Subject: Camera adapter for our trinocular microscopes

Hello,

We sell trinocular microscopes to schools, clinics and repair benches. A small C-mount camera put straight on the photo port shows only the middle of what the eyepieces show. Please design a focusable reducing adapter to go between them. We expect to sell 2,000 a year as a mid-priced accessory.

The port is a recess 38 mm across and 7.5 mm deep, with one radial clamp screw 3.5 mm below its flat top face. It forms an image 18 mm across, 107 mm above that face, in cones no wider than f/12. The exit pupil lies 130 to 200 mm before the image, depending on the microscope.

The cameras weigh up to 0.5 kg. They have a female C-mount (1-32 UN) that accepts 4 mm of thread, a 30 mm front ring, and a 6 mm sensor diagonal 17.526 mm behind the front face.

The sensor should span at least 15 mm of the port's image, with no dark corners, and the corners should focus within 0.1 mm of the centre. Users must be able to match the camera's focus to the eyepieces, by at least 1.5 mm each way at the sensor. If the control turns, keep it under one turn and between 0.05 and 0.2 N m. The camera's weight must not shift focus by more than 0.02 mm. The picture must turn square without the adapter coming out of the port.

Please stay under 60 mm across, 50 mm overall height and 200 g. People tighten cameras to about 0.6 N m, holding the adapter wherever they can; 1 N m must do no damage. It works indoors at 5 to 40 °C and is wiped with 70% ethanol.

We are an ordinary instrument maker with machining, sheet-metal work, printing and assembly, and outside suppliers for mouldings, castings, optics, springs, fasteners and finishes.

Regards

The designer's answer:

**What the port and sensor settle**

1. **Ratio 0.35.** A 6 mm sensor must span at least 15 mm of the port's image but stay inside its 18 mm, so the ratio lies between 0.33 and 0.40. At 0.35 it spans 6 / 0.35 = 17.1 mm.

2. **One cemented achromat, 50 mm focal length.** It meets the light 50 × (1/0.35 − 1) = 93 mm before the port's image, and forms the new image 45.5 − 0.35 × 50 = 28 mm behind its last face. That puts the camera shoulder 31.5 mm above the port face.
   - A 40 mm lens sits higher. With the foot and camera thread the adapter would be about 54 mm tall, over the limit.
   - A 60 mm lens sits down in the port and leaves about 20 mm under the camera for the whole focusing drive.

3. **Lens 20 mm across, in 18.5 mm apertures.** With the pupil at 200 mm, the corner's middle ray crosses the lens 4.6 mm off axis. The f/12 cone adds 93 / 24 = 3.9 mm, so 8.5 mm of the 9.25 mm radius is used. The same beam passes the lower edge of the cap's 13.5 mm bore 6.3 mm off axis, or 6.6 mm with the lens 2 mm higher, inside 6.75 mm.

**Focusing without moving the camera**

4. **Move the lens.** A telescoping barrel would put the camera's weight and every knock on the focusing joint. Here the load goes from cap to sleeve to port. The image moves 1 − 0.35² = 0.88 mm per millimetre of lens, so 1.5 mm needs 1.7 mm. The lens gets 2 mm each way.

5. **Slide the lens; don't turn it.** A cell on a plain focusing thread has fewer pieces, but a lens 0.05 mm off centre would carry the image round a circle of 0.65 × 0.05 = 0.03 mm radius. So an outer ring carries a helix, and two pins on the cell pass through straight tracks in the fixed sleeve. The helix goes in the ring because a lathe can cut it there unbroken.

6. **Lead 8 mm, groove 4 mm wide.** The stroke takes 90° each way. A 4 mm lead would leave no land between turns of this groove. The pins stand opposite each other, 4 mm apart in height, in the same groove, so their moments on the cell balance.

7. **A spring takes up the groove's play.** It has 2.5 active coils of 1.2 mm wire, 25 mm outside, at about 0.63 N/mm. Compressed 3 to 7 mm, it pushes with 1.9 to 4.4 N against a cell of about 0.3 N, in any attitude. The tracks keep 0.18 mm of side play, worth about 0.014 mm of lens height on reversal.

**A ring that turns smoothly and stays put**

8. **Steady friction.** A wave washer squeezed from 2.9 to 1.6 mm at 26 N/mm gives 34 N. It clamps the ring between two greased acetal washers. Torque is 2 × 0.09 × 33.8 × 20.2 = 123 N mm. The spring can turn the ring back with only 4.4 × 8 / 2π = 5.6 N mm, so no lock screw is fitted. Steel shims keep the wave crests off the acetal and the cap's coating.

9. **A separate stop.** If the pins stopped the ring, 1 N m through an 8 mm lead could give 2π × 1000 / 8 = 785 N of axial force, against 34 N holding the ring down. Instead a 2.5 mm dowel in the ring runs in an arc slot in the body's flange, at 22.6 mm radius. It takes 1000 / 22.6 = 44 N. With the load at mid-contact it bends at 44 × 1.7 / 1.53 = 49 MPa. The cell has 0.5 mm left beyond each stop.

**Holding to port and camera**

10. **Dovetail foot.** A straight foot could lift out as soon as the screw is slack. A cone of 20° a side turns the screw's push into a pull onto the port face; with friction at both the screw and the opposite wall, that works while the coefficient stays under tan 10° = 0.176. Dry metals often exceed that, so the pull must be measured, and the cone's angle raised if it fails. The foot is 37.92 mm across for the 38 mm port.

11. **Cap.** It carries the 4 mm C-mount thread and a 36 mm shoulder, and screws home on the sleeve's end by M33 × 0.75. That seat fixes both the camera height and the wave washer's gap. Its hub and the body's flange reach into the ring's recesses with 0.25 mm a side, as dust traps.

**Materials and making at 2,000 a year**

Body, ring, cap, cell and retainer are aluminium 6061-T6, black anodised. In brass these pieces alone would weigh about 420 g. Die casting loses because threads, bores and thrust faces would still need turning, and casting alloys take black anodising poorly.

- **Body:** turned from tube; tracks and stop slot milled; hard anodised for the sliding faces. Bore, journal, thrust face and thread are cut in one chucking.
- **Focus ring:** turned from tube with the helix cut on the lathe; flutes milled; dowel hole reamed. The groove opens into a chamfer at each end.
- **Cap:** turned from bar, with camera thread and shoulder in one chucking. Both threads have reliefs.
- **Lens cell:** turned from tube; vent flat and pin holes milled. Lens seat and sliding face share a chucking.
- **Retaining ring:** turned and threaded, then notched.
- **Drive pins:** turned from stainless 303 rod and slotted.
- **Thrust washers and shims:** laser-cut from 1 mm acetal and 0.5 mm stainless 304 sheet, then tumbled. They share one outline.
- **Cell spring:** coiled with closed ends and blackened against stray light.
- **Bought:** coated achromat, ISO 2338 dowel 2.5 × 8, wave washer.

**Order of assembly**

1. Put the achromat in the cell, crown down, and secure the retainer with threadlocker.
2. Put the lower thrust washer over the sleeve; it cannot pass the pins later. Drop in the cell spring.
3. Grease the cell, slide it in and press it to the sleeve's floor. Its holes then stand at the tracks' lower ends. Screw in both pins with threadlocker.
4. Press the dowel into the ring, 2.7 mm proud. Wind the ring down over the pins until the dowel enters its slot.
5. Add the upper thrust washer, shim, wave washer and shim.
6. Screw on the cap with weak threadlocker.
7. Check on a reference microscope that focus falls near mid-travel.

**Check against the brief**

| Target | Verdict |
|---|---|
| Span at least 15 mm, inside the 18 mm image | Met: 16.9 to 17.4 mm over the stroke while the port's image stays at 107 mm; if it lies higher, the lower end of the stroke takes in more than 18 mm, so we must ask how far it varies |
| No dark corners | Met by ray heights at f/12, pupil at 200 mm, port's image at 107 mm |
| Corner focus within 0.1 mm | Missed on some microscopes: estimated 0.07 mm with the pupil at 130 to 160 mm, but 0.2 mm at 200 mm; to be tested |
| Focus at least 1.5 mm each way, under one turn | Half a turn: met. Range not shown: 1.75 mm each way is enough only if focus falls within 0.25 mm of mid-travel at the sensor, which the last assembly step checks. A focal length 1% off takes 0.65² × 0.5 = 0.21 mm of that, so the tolerances must be added up, and the stroke lengthened if they need more |
| Torque 0.05 to 0.2 N m | To be tested: 0.12 N m calculated running, about 0.15 N m to start |
| Shift under 0.02 mm with camera | To be tested; the weight bypasses the drive |
| Port fit; turns without coming out | Depth met: 6.5 mm foot in 7.5 mm; captive until the screw backs off 2.4 × tan 20° = 0.87 mm if its tip is pointed, less if flat; the tip's width is still to be asked |
| C-mount, 17.526 mm | Met at mid-travel by layout |
| Under 60 mm across, 50 mm high | Met: 53 and 42 mm |
| Under 200 g | Met: 150 g |
| 1 N m without damage | Dowel 49 MPa, or 71 with the load at its tip, against a yield of about 190, and cap threadlocker 0.16 MPa against a few MPa: both met; the slot's ends are to be tested |
| 5 to 40 °C | Met for the glass: its bore has 0.07 mm play and closes about 0.005 mm from 20 to 5 °C. The acetal washers lose 0.05 of their 0.3 mm play; the grease's drag when cold is to be tested |
| Ethanol wiping | To be tested; there are no seals, so wipe, never soak |
| Mid-priced | Not costed; needs quotes before release |

The model that follows has only one doublet, whose astigmatism at the corners changes with the pupil's distance, so a field flattener alone won't cure it. Before release a second lens group must be added that corrects the corners for pupils from 130 to 200 mm, at more cost, and every optical target above checked again with it.

Trade-offs I accept:
- The cap's rim is too low to grip, so users hold the ring while fitting a camera. The ring slips to its stop, and focus must be set afterwards.
- The cap has no tool holes. For service it must be warmed and turned off in a rubber cup, with the foot clamped: held by the ring, the threadlocker's grip could overload the dowel. Whether the cup grips well enough is to be tested; if not, the cap needs spanner holes.

design.py (build123d, millimetres) builds the pieces and their assembly, and ends with product, the parts list, where each made piece names the folder of its shop programs. Its other words: bodies: what moves as one, the first standing still; joins: how the copies of a body hold; joints: a tree, each at 0 in the pose drawn; holds_by: the pair that keeps a setting, or hand, or load; flexible: thin and springy; stops: copies that meet at the end of a range; couples: gears, screws, belts and cables; springs: their two ends; order: each copy with the way it comes from, and how far; show: about six seconds of the product at work; comes_out: pulls right out; prop: only held or worked on; carries: the load of its use; yearly: how many are made in a year; spec: the ratings, loads, sizes and flows of such a product; lead: screwed in along its way.

FILE: design.py
"""Focusable 0.35x C-mount camera adapter. The ring's helix moves a sprung lens cell that the body keeps from turning."""
import math

from build123d import *


EDGE = 0.2  # broken edges
LEAD_IN = 0.5  # chamfers at thread starts and sliding ends
STANDING = (Align.CENTER, Align.CENTER, Align.MIN)

# Body; its origin is under the foot
PORT_D = 38
FOOT_D, FOOT_H, FOOT_LAND = PORT_D - 0.08, 6.5, 0.6  # round dovetail; the hard coat takes 0.03 of the play
DOVETAIL_ANGLE, DOVETAIL_H = 20, 5
NECK_D = FOOT_D - 2 * DOVETAIL_H * math.tan(math.radians(DOVETAIL_ANGLE))
FLANGE_D, FLANGE_T = 47.5, 3  # sits on the port face
FLANGE_TOP = FOOT_H + FLANGE_T
BODY_H, JOURNAL_TOP = 36, 30  # sleeve; its journal also centres washers, shims and cap
SLEEVE_BORE, SLEEVE_FLOOR, FOOT_BORE = 29, 5, 22
CAP_THREAD, CAP_PITCH = 33, 0.75  # M33 x 0.75 between sleeve and cap
RELIEF_W, SLEEVE_RELIEF_D, CAP_RELIEF_D = 1.2, 31.8, 33.3

# Cap; its origin is in the camera shoulder
SHOULDER_Z, SHOULDER_D = 38, 36
C_THREAD, C_PITCH, C_LENGTH, C_BACK_FOCUS = 25.4, 25.4 / 32, 4, 17.526  # C-mount male, 1-32 UN-2A
C_RELIEF_D, C_RELIEF_W = 24.2, 1.2
CAP_BORE = 13.5
BARREL_D, CONE_H, RIM_H = 51, 5, 1.3
HUB_H, SOCKET_H = 3.3, 1.9  # the hub reaches into the ring, has a socket for the journal, and closes the friction stack
RIM_UNDER = -CONE_H - RIM_H
HUB_FACE = RIM_UNDER - HUB_H
HUB_FLOOR = HUB_FACE + SOCKET_H
CEILING = BODY_H - SHOULDER_Z

# Camera mount: the camera's front ring, no part of the adapter; its origin is in the face that meets the shoulder
MOUNT_D, MOUNT_H = 30, 5  # C-mount female, 1-32 UN-2B, threaded through

# Focus ring; its origin is in its lower face
RING_Z, RING_H = 7, 24.3
GRIP_D, GRIP_H, GRIP_RAMP, LOWER_BAND = 53, 14.2, 1.7, 1.7
FLUTES, FLUTE_R, FLUTE_DEPTH = 28, 2.5, 0.4
FLUTE_CIRCLE_R = GRIP_D / 2 - FLUTE_DEPTH + FLUTE_R
RING_BORE, RECESS_D = 34.5, 48
JOURNAL_D = RING_BORE - 0.1  # the two coats take 0.04 of the play
JOURNAL_CHAMFER = (JOURNAL_D - CAP_THREAD) / 2  # leads ring, washers and shims on

# Focusing drive; journal, guide bore, helix and tracks run in a film of low-outgassing grease
LEAD, GROOVE_W, GROOVE_ROOT_D = 8, 4, 38.5  # a right-hand helix in the ring
TRAVEL, OVERRUN, PIN_Z = 4, 0.5, 15.5  # the lens's stroke, the room left past each stop, the lower pin's height at mid-stroke
SWING = 360 * TRAVEL / 2 / LEAD  # the ring's turn to each side
PINS = [(angle, PIN_Z + LEAD * angle / 360) for angle in (0, 180)]  # two opposite pins, half a turn apart in the same helix
GROOVE_MOUTH_D, GROOVE_CHAMFER = GROOVE_ROOT_D + 2 * EDGE, 1  # the helix starts in a chamfer to below its root
PIN_D, PIN_HEAD = GROOVE_W - 0.08, 5
PIN_SEAT_R, PIN_SEAT_D = 14, 5  # spot faces on the cell
PIN_THREAD, PIN_PITCH, PIN_SHANK, PIN_TIP = 2.5, 0.45, 4.4, 0.3  # M2.5
PIN_RELIEF_D, PIN_RELIEF_W, PIN_SLOT_W, PIN_SLOT_DEPTH = 1.8, 1.1, 1, 0.7
TRACK_W = 4.1  # a straight track in the sleeve for each pin; the cell covers it at every setting
TRACK_L = TRAVEL + 2 * OVERRUN + TRACK_W

# Ring stop: a dowel in the ring runs in an arc slot of the flange, so no torque at the stops goes through the helix
STOP_D, STOP_L, STOP_R, STOP_ANGLE = 2.5, 8, 22.6, 90
STOP_SLOT_W, STOP_SLOT_DEPTH, STOP_REACH = 3, 2, 1.7
STOP_ARC = 2 * (SWING - math.degrees((STOP_SLOT_W - STOP_D) / 2 / STOP_R))  # between the centres of the slot's ends
STOP_HOLE_D, STOP_HOLE_DEPTH, STOP_DRILL_D, STOP_DRILL_DEPTH = STOP_D - 0.02, 6, 2.3, 6.8

# Cell spring: it keeps both pins on the helix's upper flank with 1.9 to 4.4 N, so the lens follows without play
SPRING_D, SPRING_WIRE, SPRING_COILS, SPRING_FREE, SPRING_FITTED = 25, 1.2, 2.5, 16, 11
SPRING_Z, SPRING_POCKET_D = 1.5, SPRING_D + 0.6

# Friction stack
WASHER_OD, WASHER_ID, WASHER_T, SHIM_T = 42, JOURNAL_D + 0.3, 1, 0.5  # a steel shim lies on each side of the wave washer
WAVE_OD, WAVE_ID, WAVE_T, WAVES = 41.6, 35, 0.4, 3
WAVE_H, WAVE_FREE, WAVE_RATE = 1.6, 2.9, 26  # fitted height, free height, N/mm: it presses with 34 N
WAVE_SPREAD = 0.3  # its diameters grow by this much as it is squeezed
WAVE_Z = SHOULDER_Z + HUB_FACE - SHIM_T - WAVE_H
LOWER_FLOOR = FLANGE_TOP + WASHER_T - RING_Z  # the ring's two thrust faces
UPPER_FLOOR = WAVE_Z - SHIM_T - WASHER_T - RING_Z

# Cemented achromat; its origin is in the flint's outer edge, and it is fitted crown down, toward the microscope
RATIO, FOCAL, BACK_FOCAL = 0.35, 50, 45.5
LENS_D, CROWN_T, FLINT_T = 20, 5.3, 1.8
CROWN_R, CEMENT_R, FLINT_R = 24.62, -24.04, -122.02  # positive where the face bulges toward the crown's side
LENS_Z = SHOULDER_Z + C_BACK_FOCUS - (BACK_FOCAL - RATIO * FOCAL)  # the flint's vertex, when the image lies on the sensor


def sag(radius, d):
    """How far a lens face lies below its vertex at diameter d."""
    return radius - math.copysign(math.sqrt(radius**2 - d**2 / 4), radius)


FLINT_VERTEX = sag(FLINT_R, LENS_D)

# Lens cell, with its origin in its lower face, and retaining ring, with its origin in its notched face
CELL_D, CELL_H, CELL_Z = SLEEVE_BORE - 0.09, 26, SLEEVE_FLOOR + OVERRUN + TRAVEL / 2  # the two coats take 0.04 of the play
CELL_BORE, CELL_LIP, CELL_POCKET_H = 19, 1, SPRING_Z + SPRING_FITTED - CELL_Z
VENT_R = 14  # a flat along the cell, away from the tracks, lets air past
APERTURE, LENS_BORE, LENS_BORE_H = 18.5, LENS_D + 0.07, 4
RETAINER_THREAD, RETAINER_PITCH, RETAINER_H = 22, 0.5, 4  # M22 x 0.5
LENS_LEAD_IN = (RETAINER_THREAD - RETAINER_PITCH - LENS_BORE) / 2  # leads the glass from the thread's crests into its bore
CELL_RELIEF_D, CELL_RELIEF_W = 22.2, 1.1
NOTCH_W, NOTCH_DEPTH = 1.5, 0.8
LENS_SEAT = LENS_Z - FLINT_T - CROWN_T + sag(CROWN_R, APERTURE) - CELL_Z
CELL_STEP = LENS_SEAT + LENS_BORE_H
RETAINER_Z = LENS_Z + sag(FLINT_R, APERTURE) + RETAINER_H

# Turned profiles, as (diameter, z)
FOOT_OUTSIDE = [(FOOT_D - 2 * EDGE, 0), (FOOT_D, EDGE), (FOOT_D, FOOT_LAND), (NECK_D, FOOT_LAND + DOVETAIL_H), (NECK_D, FOOT_H),
                (FLANGE_D - 2 * EDGE, FOOT_H), (FLANGE_D, FOOT_H + EDGE)]
SLEEVE_OUTSIDE = [(FLANGE_D, FLANGE_TOP - EDGE), (FLANGE_D - 2 * EDGE, FLANGE_TOP), (JOURNAL_D, FLANGE_TOP), (JOURNAL_D, JOURNAL_TOP - JOURNAL_CHAMFER),
                  (CAP_THREAD, JOURNAL_TOP), (CAP_THREAD, BODY_H - LEAD_IN), (CAP_THREAD - 2 * LEAD_IN, BODY_H)]
SLEEVE_INSIDE = [(SLEEVE_BORE + 2 * EDGE, BODY_H), (SLEEVE_BORE, BODY_H - EDGE), (SLEEVE_BORE, SLEEVE_FLOOR),
                 (SPRING_POCKET_D, SLEEVE_FLOOR), (SPRING_POCKET_D, SPRING_Z), (FOOT_BORE, SPRING_Z)]
FOOT_INSIDE = [(FOOT_BORE, LEAD_IN), (FOOT_BORE + 2 * LEAD_IN, 0)]

CAP_OUTSIDE = [(C_THREAD - 2 * LEAD_IN, C_LENGTH), (C_THREAD, C_LENGTH - LEAD_IN), (C_THREAD, 0), (SHOULDER_D, 0), (BARREL_D, -CONE_H)]
CAP_HUB = [(BARREL_D, RIM_UNDER + EDGE), (BARREL_D - 2 * EDGE, RIM_UNDER), (FLANGE_D, RIM_UNDER), (FLANGE_D, HUB_FACE + EDGE), (FLANGE_D - 2 * EDGE, HUB_FACE)]
CAP_SOCKET = [(RING_BORE + 2 * EDGE, HUB_FACE), (RING_BORE, HUB_FACE + EDGE), (RING_BORE, HUB_FLOOR), (CAP_THREAD + 2 * EDGE, HUB_FLOOR)]
CAP_POCKET = [(CAP_THREAD, HUB_FLOOR + EDGE), (CAP_THREAD, CEILING), (CAP_BORE + 2 * EDGE, CEILING), (CAP_BORE, CEILING + EDGE)]
CAP_MOUTH = [(CAP_BORE, C_LENGTH - EDGE), (CAP_BORE + 2 * EDGE, C_LENGTH)]

GRIP_FROM = LOWER_BAND + GRIP_RAMP
GRIP_TO = GRIP_FROM + GRIP_H
RING_LOWER_OUTSIDE = [(BARREL_D - 2 * EDGE, 0), (BARREL_D, EDGE), (BARREL_D, LOWER_BAND), (GRIP_D, GRIP_FROM)]
RING_UPPER_OUTSIDE = [(GRIP_D, GRIP_TO), (BARREL_D, GRIP_TO + GRIP_RAMP), (BARREL_D, RING_H - EDGE), (BARREL_D - 2 * EDGE, RING_H)]
RING_UPPER_INSIDE = [(RECESS_D + 2 * EDGE, RING_H), (RECESS_D, RING_H - EDGE), (RECESS_D, UPPER_FLOOR),
                     (GROOVE_MOUTH_D, UPPER_FLOOR), (RING_BORE, UPPER_FLOOR - GROOVE_CHAMFER)]
RING_LOWER_INSIDE = [(RING_BORE, LOWER_FLOOR + GROOVE_CHAMFER), (GROOVE_MOUTH_D, LOWER_FLOOR),
                     (RECESS_D, LOWER_FLOOR), (RECESS_D, EDGE), (RECESS_D + 2 * EDGE, 0)]

CELL_OUTSIDE = [(CELL_D - 2 * LEAD_IN, 0), (CELL_D, LEAD_IN), (CELL_D, CELL_H - LEAD_IN), (CELL_D - 2 * LEAD_IN, CELL_H)]
CELL_CORE = [(RETAINER_THREAD + 2 * EDGE, CELL_H), (RETAINER_THREAD, CELL_H - EDGE), (RETAINER_THREAD, CELL_STEP)]
CELL_SEAT = [(LENS_BORE + 2 * LENS_LEAD_IN, CELL_STEP), (LENS_BORE, CELL_STEP - LENS_LEAD_IN), (LENS_BORE, LENS_SEAT), (APERTURE, LENS_SEAT)]
CELL_UNDER = [(APERTURE, LENS_SEAT - CELL_LIP), (CELL_BORE, LENS_SEAT - CELL_LIP), (CELL_BORE, CELL_POCKET_H),
              (SPRING_POCKET_D, CELL_POCKET_H), (SPRING_POCKET_D, EDGE), (SPRING_POCKET_D + 2 * EDGE, 0)]


def section(profile):
    """The half section of a turned shape, ready to revolve about Z."""
    with BuildSketch(Plane.XZ) as half:
        with BuildLine():
            Polyline([(d / 2, z) for d, z in profile], close=True)
        make_face()
    return half.sketch


def band(d1, d2, z, width):
    """The half section of a groove between two diameters, from z upward."""
    return section([(d1, z), (d2, z), (d2, z + width), (d1, z + width)])


def radial(r, angle, z):
    """A place at radius r whose Z points outward."""
    return Rot(0, 0, angle) * Pos(r, 0, z) * Rot(0, 90, 0)


def make_body():
    with BuildPart() as body:
        revolve(section(FOOT_OUTSIDE + SLEEVE_OUTSIDE + SLEEVE_INSIDE + FOOT_INSIDE), Axis.Z)
        revolve(band(SLEEVE_RELIEF_D, CAP_THREAD, JOURNAL_TOP, RELIEF_W), Axis.Z, mode=Mode.SUBTRACT)
        with BuildSketch(*(radial(0, angle, z) for angle, z in PINS)):
            SlotOverall(TRACK_L, TRACK_W)
        extrude(amount=RING_BORE, mode=Mode.SUBTRACT)
        with BuildSketch(Plane.XY.offset(FLANGE_TOP)):  # the slot whose ends stop the ring
            SlotArc(Edge.make_circle(STOP_R, start_angle=STOP_ANGLE - STOP_ARC / 2, end_angle=STOP_ANGLE + STOP_ARC / 2), STOP_SLOT_W)
        extrude(amount=-STOP_SLOT_DEPTH, mode=Mode.SUBTRACT)
    return body.part


def make_cap():
    with BuildPart() as cap:
        revolve(section(CAP_OUTSIDE + CAP_HUB + CAP_SOCKET + CAP_POCKET + CAP_MOUTH), Axis.Z)
        revolve(band(C_RELIEF_D, C_THREAD, 0, C_RELIEF_W), Axis.Z, mode=Mode.SUBTRACT)
        revolve(band(CAP_THREAD, CAP_RELIEF_D, CEILING - RELIEF_W, RELIEF_W), Axis.Z, mode=Mode.SUBTRACT)
    return cap.part


def make_focus_ring():
    with BuildPart() as groove:  # one turn of the helix, starting at the lower pin
        path = Edge.make_helix(LEAD, LEAD, RING_BORE / 2)
        sweep(band(RING_BORE - 1, GROOVE_ROOT_D, -GROOVE_W / 2, GROOVE_W), path, is_frenet=True)
    with BuildPart() as ring:
        revolve(section(RING_LOWER_OUTSIDE + RING_UPPER_OUTSIDE + RING_UPPER_INSIDE + RING_LOWER_INSIDE), Axis.Z)
        with BuildSketch():
            with PolarLocations(FLUTE_CIRCLE_R, FLUTES):
                Circle(FLUTE_R)
        extrude(amount=RING_H, mode=Mode.SUBTRACT)
        for turn in (-1, 0, 1):
            add(Pos(0, 0, PIN_Z - RING_Z + turn * LEAD) * groove.part, mode=Mode.SUBTRACT)
        with Locations(Rot(0, 0, STOP_ANGLE) * Pos(STOP_R, 0, LOWER_FLOOR)):  # drilled and reamed for the stop pin
            Cylinder(STOP_DRILL_D / 2, STOP_DRILL_DEPTH, align=STANDING, mode=Mode.SUBTRACT)
            Cylinder(STOP_HOLE_D / 2, STOP_HOLE_DEPTH, align=STANDING, mode=Mode.SUBTRACT)
    return ring.part


def make_lens_cell():
    with BuildPart() as cell:
        revolve(section(CELL_OUTSIDE + CELL_CORE + CELL_SEAT + CELL_UNDER), Axis.Z)
        revolve(band(RETAINER_THREAD, CELL_RELIEF_D, CELL_STEP, CELL_RELIEF_W), Axis.Z, mode=Mode.SUBTRACT)
        split(bisect_by=Plane.ZX.offset(VENT_R), keep=Keep.BOTTOM)
        with Locations(*(radial(CELL_D / 2, angle, z - CELL_Z) for angle, z in PINS)):
            CounterBoreHole(PIN_THREAD / 2, PIN_SEAT_D / 2, CELL_D / 2 - PIN_SEAT_R, depth=CELL_D / 2)
    return cell.part


def make_retaining_ring():
    with BuildPart() as retainer:
        Cylinder(RETAINER_THREAD / 2, RETAINER_H, align=STANDING)
        chamfer(retainer.edges().filter_by(GeomType.CIRCLE), 2 * EDGE)
        Hole(APERTURE / 2)
        Box(RETAINER_THREAD + 1, NOTCH_W, 2 * NOTCH_DEPTH, mode=Mode.SUBTRACT)  # spanner notches
    return retainer.part


def make_drive_pin():
    """Its origin is in the shoulder; the thread points to -z."""
    with BuildPart() as pin:
        Cylinder(PIN_D / 2, PIN_HEAD, align=STANDING)
        Cylinder(PIN_THREAD / 2, PIN_SHANK, align=(Align.CENTER, Align.CENTER, Align.MAX))
        chamfer(pin.edges().sort_by(Axis.Z)[0], PIN_TIP)
        chamfer(pin.edges().sort_by(Axis.Z)[-1], EDGE)
        revolve(band(PIN_RELIEF_D, PIN_THREAD, -PIN_RELIEF_W, PIN_RELIEF_W), Axis.Z, mode=Mode.SUBTRACT)
        with Locations((0, 0, PIN_HEAD)):
            Box(PIN_SLOT_W, GROOVE_W, 2 * PIN_SLOT_DEPTH, mode=Mode.SUBTRACT)
    return pin.part


def make_stop_pin():
    """Dowel pin, ISO 2338."""
    with BuildPart() as dowel:
        Cylinder(STOP_D / 2, STOP_L, align=STANDING)
        chamfer(dowel.edges().filter_by(GeomType.CIRCLE), STOP_D / 10)
    return dowel.part


def annulus(outer, inner, height):
    with BuildPart() as ring:
        with BuildSketch():
            Circle(outer / 2)
            Circle(inner / 2, mode=Mode.SUBTRACT)
        extrude(amount=height)
    return ring.part


def make_thrust_washer():
    return annulus(WASHER_OD, WASHER_ID, WASHER_T)


def make_shim():
    return annulus(WASHER_OD, WASHER_ID, SHIM_T)


def make_cell_spring():
    return annulus(SPRING_D, SPRING_D - 2 * SPRING_WIRE, SPRING_FITTED)


def make_camera_mount():
    with BuildPart() as mount:
        Cylinder(MOUNT_D / 2, MOUNT_H, align=STANDING)
        Hole(C_THREAD / 2)
        chamfer(mount.edges().filter_by(GeomType.CIRCLE), EDGE)
    return mount.part


def make_wave_washer():
    rise = (WAVE_H - WAVE_T) / 2
    turns = [math.radians(a) for a in range(0, 360, 10)]
    rims = [Edge.make_spline([(d / 2 * math.cos(a), d / 2 * math.sin(a), rise + rise * math.cos(WAVES * a)) for a in turns], periodic=True)
            for d in (WAVE_ID + WAVE_SPREAD, WAVE_OD + WAVE_SPREAD)]
    with BuildPart() as washer:
        extrude(Face.make_surface_from_curves(*rims), amount=WAVE_T, dir=(0, 0, 1))
    return washer.part


def element(top, top_radius, thickness, low_radius):
    """One glass of the achromat, between two spherical faces."""
    with BuildPart() as glass:
        with BuildSketch(Plane.XZ):
            with BuildLine():
                upper, lower = [ThreePointArc([(d / 2, z - sag(radius, d)) for d in (0, LENS_D / 2, LENS_D)])
                                for z, radius in ((top, top_radius), (top - thickness, low_radius))]
                Line(upper @ 0, lower @ 0)
                Line(upper @ 1, lower @ 1)
            make_face()
        revolve(axis=Axis.Z)
    return glass.part


def make_lens_flint():
    return element(FLINT_VERTEX + FLINT_T, CEMENT_R, FLINT_T, FLINT_R)


def make_lens_crown():
    return element(FLINT_VERTEX + FLINT_T + CROWN_T, CROWN_R, CROWN_T, CEMENT_R)


def thread(male, d, pitch, z0, z1):
    """A thread along Z at its nominal size; outside ones are turned a little under it."""
    return {"male": male, "d": d, "pitch": pitch, "from": [0, 0, z0], "to": [0, 0, z1]}


def pin_hole(angle, z):
    """The thread for a drive pin, through the cell's wall."""
    start, end = (list(radial(r, angle, z - CELL_Z).position) for r in (PIN_SEAT_R, CELL_BORE / 2))
    return {"male": False, "d": PIN_THREAD, "pitch": PIN_PITCH, "from": start, "to": end}


if __name__ == "__main__":
    washer, shim, pin = make_thrust_washer(), make_shim(), make_drive_pin()
    lens_place = Pos(0, 0, LENS_Z + FLINT_VERTEX) * Rot(180, 0, 0)
    assembly = Compound(children=[
        Location() * make_body(),  # Body-1
        Pos(0, 0, RING_Z) * make_focus_ring(),  # Focus ring-1
        Pos(0, 0, SHOULDER_Z) * make_cap(),  # Cap-1
        Pos(0, 0, CELL_Z) * make_lens_cell(),  # Lens cell-1
        lens_place * make_lens_flint(),  # Lens flint-1
        lens_place * make_lens_crown(),  # Lens crown-1
        Pos(0, 0, RETAINER_Z) * Rot(180, 0, 0) * make_retaining_ring(),  # Retaining ring-1
        *[radial(PIN_SEAT_R, angle, z) * pin for angle, z in PINS],  # Drive pin
        Rot(0, 0, STOP_ANGLE) * Pos(STOP_R, 0, FLANGE_TOP - STOP_REACH) * make_stop_pin(),  # Stop pin-1
        Pos(0, 0, SPRING_Z) * make_cell_spring(),  # Cell spring-1
        Pos(0, 0, FLANGE_TOP) * washer,  # Thrust washer-1
        Pos(0, 0, RING_Z + UPPER_FLOOR) * washer,  # Thrust washer-2
        Pos(0, 0, WAVE_Z - SHIM_T) * shim,  # Shim-1
        Pos(0, 0, WAVE_Z) * make_wave_washer(),  # Wave washer-1
        Pos(0, 0, WAVE_Z + WAVE_H) * shim,  # Shim-2
        Pos(0, 0, SHOULDER_Z) * make_camera_mount(),  # Camera mount-1
    ])

ALUMINIUM = {"material": "aluminium 6061-T6", "finish": "black anodised"}
ACHROMAT = {"bought": "achromatic doublet 20 mm, f 50 mm, coated 400-700 nm", "material": "glass", "finish": "clear glass"}
UP, DOWN, ORIGIN = [0, 0, 1], [0, 0, -1], [0, 0, 0]
ON_GRIP = [GRIP_D / 2, 0, RING_Z + GRIP_FROM + GRIP_H / 2]
ON_MOUNT = [MOUNT_D / 2, 0, SHOULDER_Z + MOUNT_H / 2]
WEIGHT = 1.5  # N; the adapter alone, though a fitted camera adds up to 5
FRICTION = 0.09  # greased acetal on anodised aluminium
RING_TORQUE = round(2 * FRICTION * WAVE_RATE * (WAVE_FREE - WAVE_H) * (WASHER_OD + GROOVE_MOUTH_D) / 4)  # N mm, from two thrust faces
THREAD_RUN = 1400  # degrees until the camera's face meets the shoulder
THREAD_CLEAR, SEAT_TURN = 360 * C_LENGTH / C_PITCH, 5  # degrees back from tight: the camera is clear of the boss; its face just touches
RUN_TORQUE, SEAT_TORQUE, BREAK_TORQUE = 20, 600, 400  # N mm in the camera's thread: running, tightened, breaking loose
CAMERA_SEAT, RING_STOP = ["Camera mount-1", "Cap-1"], ["Stop pin-1", "Body-1"]
RING_DRAG = ["Wave washer-1", "Cell spring-1", ["Thrust washer-1", "Focus ring-1"], ["Thrust washer-2", "Focus ring-1"], "grease"]

product = {
    "name": "0.35x C-mount microscope camera adapter",
    "yearly": 2000,
    "pieces": {
        "Body": {"folder": "body", **ALUMINIUM, "threads": [thread(True, CAP_THREAD, CAP_PITCH, JOURNAL_TOP + RELIEF_W, BODY_H)]},  # hard anodised
        "Focus ring": {"folder": "focus_ring", **ALUMINIUM},
        "Cap": {"folder": "cap", **ALUMINIUM, "threads": [thread(True, C_THREAD, C_PITCH, C_RELIEF_W, C_LENGTH),
                                                          thread(False, CAP_THREAD, CAP_PITCH, HUB_FLOOR, CEILING - RELIEF_W)]},
        "Lens cell": {"folder": "lens_cell", **ALUMINIUM, "threads": [thread(False, RETAINER_THREAD, RETAINER_PITCH, CELL_STEP + CELL_RELIEF_W, CELL_H),
                                                                      *(pin_hole(angle, z) for angle, z in PINS)]},
        "Retaining ring": {"folder": "retaining_ring", **ALUMINIUM, "threads": [thread(True, RETAINER_THREAD, RETAINER_PITCH, 0, RETAINER_H)]},
        "Drive pin": {"folder": "drive_pin", "material": "stainless steel 303", "finish": "stainless steel",
                      "threads": [thread(True, PIN_THREAD, PIN_PITCH, -PIN_SHANK, -PIN_RELIEF_W)]},
        "Stop pin": {"bought": "ISO2338 2.5x8", "finish": "stainless steel"},
        "Cell spring": {"folder": "cell_spring", "material": "spring steel", "finish": "blackened steel"},
        "Thrust washer": {"folder": "thrust_washer", "material": "acetal (POM)", "finish": "black plastic"},
        "Shim": {"folder": "shim", "material": "stainless steel 304", "finish": "stainless steel"},
        "Wave washer": {"bought": "light wave spring washer 41.6 x 35 x 0.4, free height 2.9, 34 N at 1.6", "material": "spring steel",
                        "finish": "bright steel", "grams": 1.3, "flexible": True},
        "Lens flint": {**ACHROMAT, "grams": 2.4},
        "Lens crown": {**ACHROMAT, "grams": 2.5},
        "Camera mount": {"bought": "camera's front ring, C-mount female 1-32 UN-2B", "prop": True, "material": "aluminium 6061-T6",
                         "finish": "bright aluminium", "grams": 2.7, "threads": [thread(False, C_THREAD, C_PITCH, 0, MOUNT_H)]},
    },
    "bodies": {  # washers and shims are clamped loose in the stack and may creep round with the ring
        "body": ["Body-1", "Cap-1", "Thrust washer-1", "Thrust washer-2", "Shim-1", "Wave washer-1", "Shim-2", "Cell spring-1"],
        "ring": ["Focus ring-1", "Stop pin-1"],
        "cell": ["Lens cell-1", "Lens flint-1", "Lens crown-1", "Retaining ring-1", "Drive pin-1", "Drive pin-2"],
        "camera": ["Camera mount-1"],
    },
    "joins": [
        ["Stop pin-1", "Focus ring-1", "press"],
        ["Cap-1", "Body-1", "glue"],  # this and the next three are screwed, with a weak threadlocker
        ["Drive pin-1", "Lens cell-1", "glue"], ["Drive pin-2", "Lens cell-1", "glue"], ["Retaining ring-1", "Lens cell-1", "glue"],
    ],
    "joints": [
        {"name": "focus", "type": "hinge", "on": "body", "moves": "ring", "at": [0, 0, PIN_Z], "axis": UP, "range": [-SWING, SWING],
         "holds_by": ["Thrust washer-2", "Focus ring-1"]},  # the wave washer presses both thrust washers on the ring
        {"name": "lens", "type": "slide", "on": "body", "moves": "cell", "at": [0, 0, PIN_Z], "axis": UP, "range": [-TRAVEL / 2, TRAVEL / 2]},
        {"name": "camera", "type": "screw", "on": "body", "moves": "camera", "at": [0, 0, SHOULDER_Z], "axis": UP, "pitch": C_PITCH,
         "range": [0, THREAD_CLEAR], "comes_out": True},
    ],
    "couples": [{"follows": "lens", "drive": "focus", "ratio": -LEAD / 360, "between": ["Drive pin-1", "Focus ring-1"]}],  # both pins ride in the helix
    "stops": [*({"joint": "focus", "at": end, "between": RING_STOP} for end in (-SWING, SWING)),
              {"joint": "camera", "at": 0, "between": CAMERA_SEAT}],
    "springs": [{"copy": "Cell spring-1", "from": ["body", [0, 0, SPRING_Z]], "to": ["cell", [0, 0, SPRING_Z + SPRING_FITTED]]}],
    "order": [
        {"put": ["Body-1"]},
        {"put": ["Thrust washer-1"], "from": UP, "travel": 30},
        {"put": ["Cell spring-1"], "from": UP, "travel": 40},
        {"group": "optics", "steps": [
            {"put": ["Lens cell-1"]},
            {"put": ["Lens flint-1", "Lens crown-1"], "from": UP, "travel": 15},
            {"put": ["Retaining ring-1"], "from": UP, "travel": 20}]},
        {"put": ["@optics"], "from": UP, "travel": 50},
        {"put": ["Drive pin-1"], "from": [1, 0, 0], "travel": 15},
        {"put": ["Drive pin-2"], "from": [-1, 0, 0], "travel": 15},
        {"group": "grip", "steps": [
            {"put": ["Focus ring-1"]},
            {"put": ["Stop pin-1"], "from": DOWN, "travel": 12}]},
        {"put": ["@grip"], "from": UP, "travel": 12 * LEAD, "lead": LEAD, "at": ORIGIN},
        {"put": ["Thrust washer-2"], "from": UP, "travel": 105},
        {"put": ["Shim-1"], "from": UP, "travel": 110},
        {"put": ["Wave washer-1"], "from": UP, "travel": 115},
        {"put": ["Shim-2"], "from": UP, "travel": 120},
        {"put": ["Cap-1"], "from": UP, "travel": 130},
        {"put": ["Camera mount-1"], "from": UP, "travel": 140},
    ],
    "show": [{"move": {"camera": THREAD_CLEAR}, "seconds": 1}, {"move": {"camera": 0}, "seconds": 1},
             {"move": {"focus": SWING}, "seconds": 1}, {"move": {"focus": -SWING}, "seconds": 2}, {"move": {"focus": 0}, "seconds": 1}],
    "carries": [{"on": ["Cap-1"], "newtons": 5}],  # the camera
    "spec": {
        "size": [GRIP_D, GRIP_D, SHOULDER_Z + C_LENGTH], "grams": 150,
        "mates": [["Cap-1", "C-mount male"]], "wetted": [], "meets": ["ethanol"], "range_c": [5, 40],
        "work": [{"drive": "focus", "by": "finger", "out": "lens", "travel": TRAVEL, "newtons": 1}],
        "loads": [{"joint": "focus", "newton_metres": 1}],  # the camera is tightened while the ring is held
        "acts": [
            {"act": "screw camera on", "joint": "camera", "from": THREAD_RUN, "to": 0, "grip": "Camera mount-1", "at": ON_MOUNT, "hold": "Focus ring-1",
             "by": [CAMERA_SEAT], "curve": [[THREAD_RUN, RUN_TORQUE], [SEAT_TURN, RUN_TORQUE], [0, SEAT_TORQUE]],
             "source": "turns and running torque worked, with a 0.5 kg camera; the hand sets the seating torque"},
            {"act": "ring slips to its stop as the camera seats", "joint": "focus", "from": 0, "to": SWING, "grip": "Focus ring-1", "at": ON_GRIP,
             "hold": "Camera mount-1", "by": [*RING_DRAG, RING_STOP], "curve": [[0, RING_TORQUE], [SWING - 1, RING_TORQUE], [SWING, SEAT_TORQUE]],
             "source": "worked; at the stop the pin passes the seating torque"},
            {"act": "lower into photo port", "mate": "photo port", "grip": "Focus ring-1", "at": ON_GRIP, "hold": "microscope",
             "by": ["weight"], "curve": [[0, -WEIGHT], [FOOT_H, -WEIGHT]], "source": "worked"},
            {"act": "square the picture", "mate": "photo port", "grip": "Focus ring-1", "at": ON_GRIP, "hold": "microscope",
             "by": ["flange on the port face"], "curve": [[0, 35], [5, 30], [180, 30]], "source": "estimated, with a 0.5 kg camera"},
            {"act": "turn focus ring", "joint": "focus", "from": -SWING, "to": SWING, "grip": "Focus ring-1", "at": ON_GRIP, "hold": "Body-1",
             "by": RING_DRAG, "curve": [[-SWING, 1.2 * RING_TORQUE], [5 - SWING, RING_TORQUE], [SWING - 1, RING_TORQUE], [SWING, 2 * RING_TORQUE]],
             "source": "running torque worked; breakaway and stop estimated"},
            {"act": "lift", "mate": "photo port", "grip": "Focus ring-1", "at": ON_GRIP, "hold": "microscope",
             "by": ["weight"], "curve": [[0, WEIGHT], [FOOT_H, WEIGHT]], "source": "worked"},
            {"act": "ring slips to its other stop", "joint": "focus", "from": 0, "to": -SWING, "grip": "Focus ring-1", "at": ON_GRIP,
             "hold": "Camera mount-1", "by": [*RING_DRAG, RING_STOP], "curve": [[0, RING_TORQUE], [1 - SWING, RING_TORQUE], [-SWING, BREAK_TORQUE]],
             "source": "worked; at the stop the pin passes the torque that breaks the camera loose"},
            {"act": "screw camera off", "joint": "camera", "from": 0, "to": THREAD_RUN, "grip": "Camera mount-1", "at": ON_MOUNT, "hold": "Focus ring-1",
             "by": [CAMERA_SEAT], "curve": [[0, BREAK_TORQUE], [SEAT_TURN, RUN_TORQUE], [THREAD_RUN, RUN_TORQUE]],
             "source": "turns and running torque worked; breakaway estimated"},
        ],
    },
}
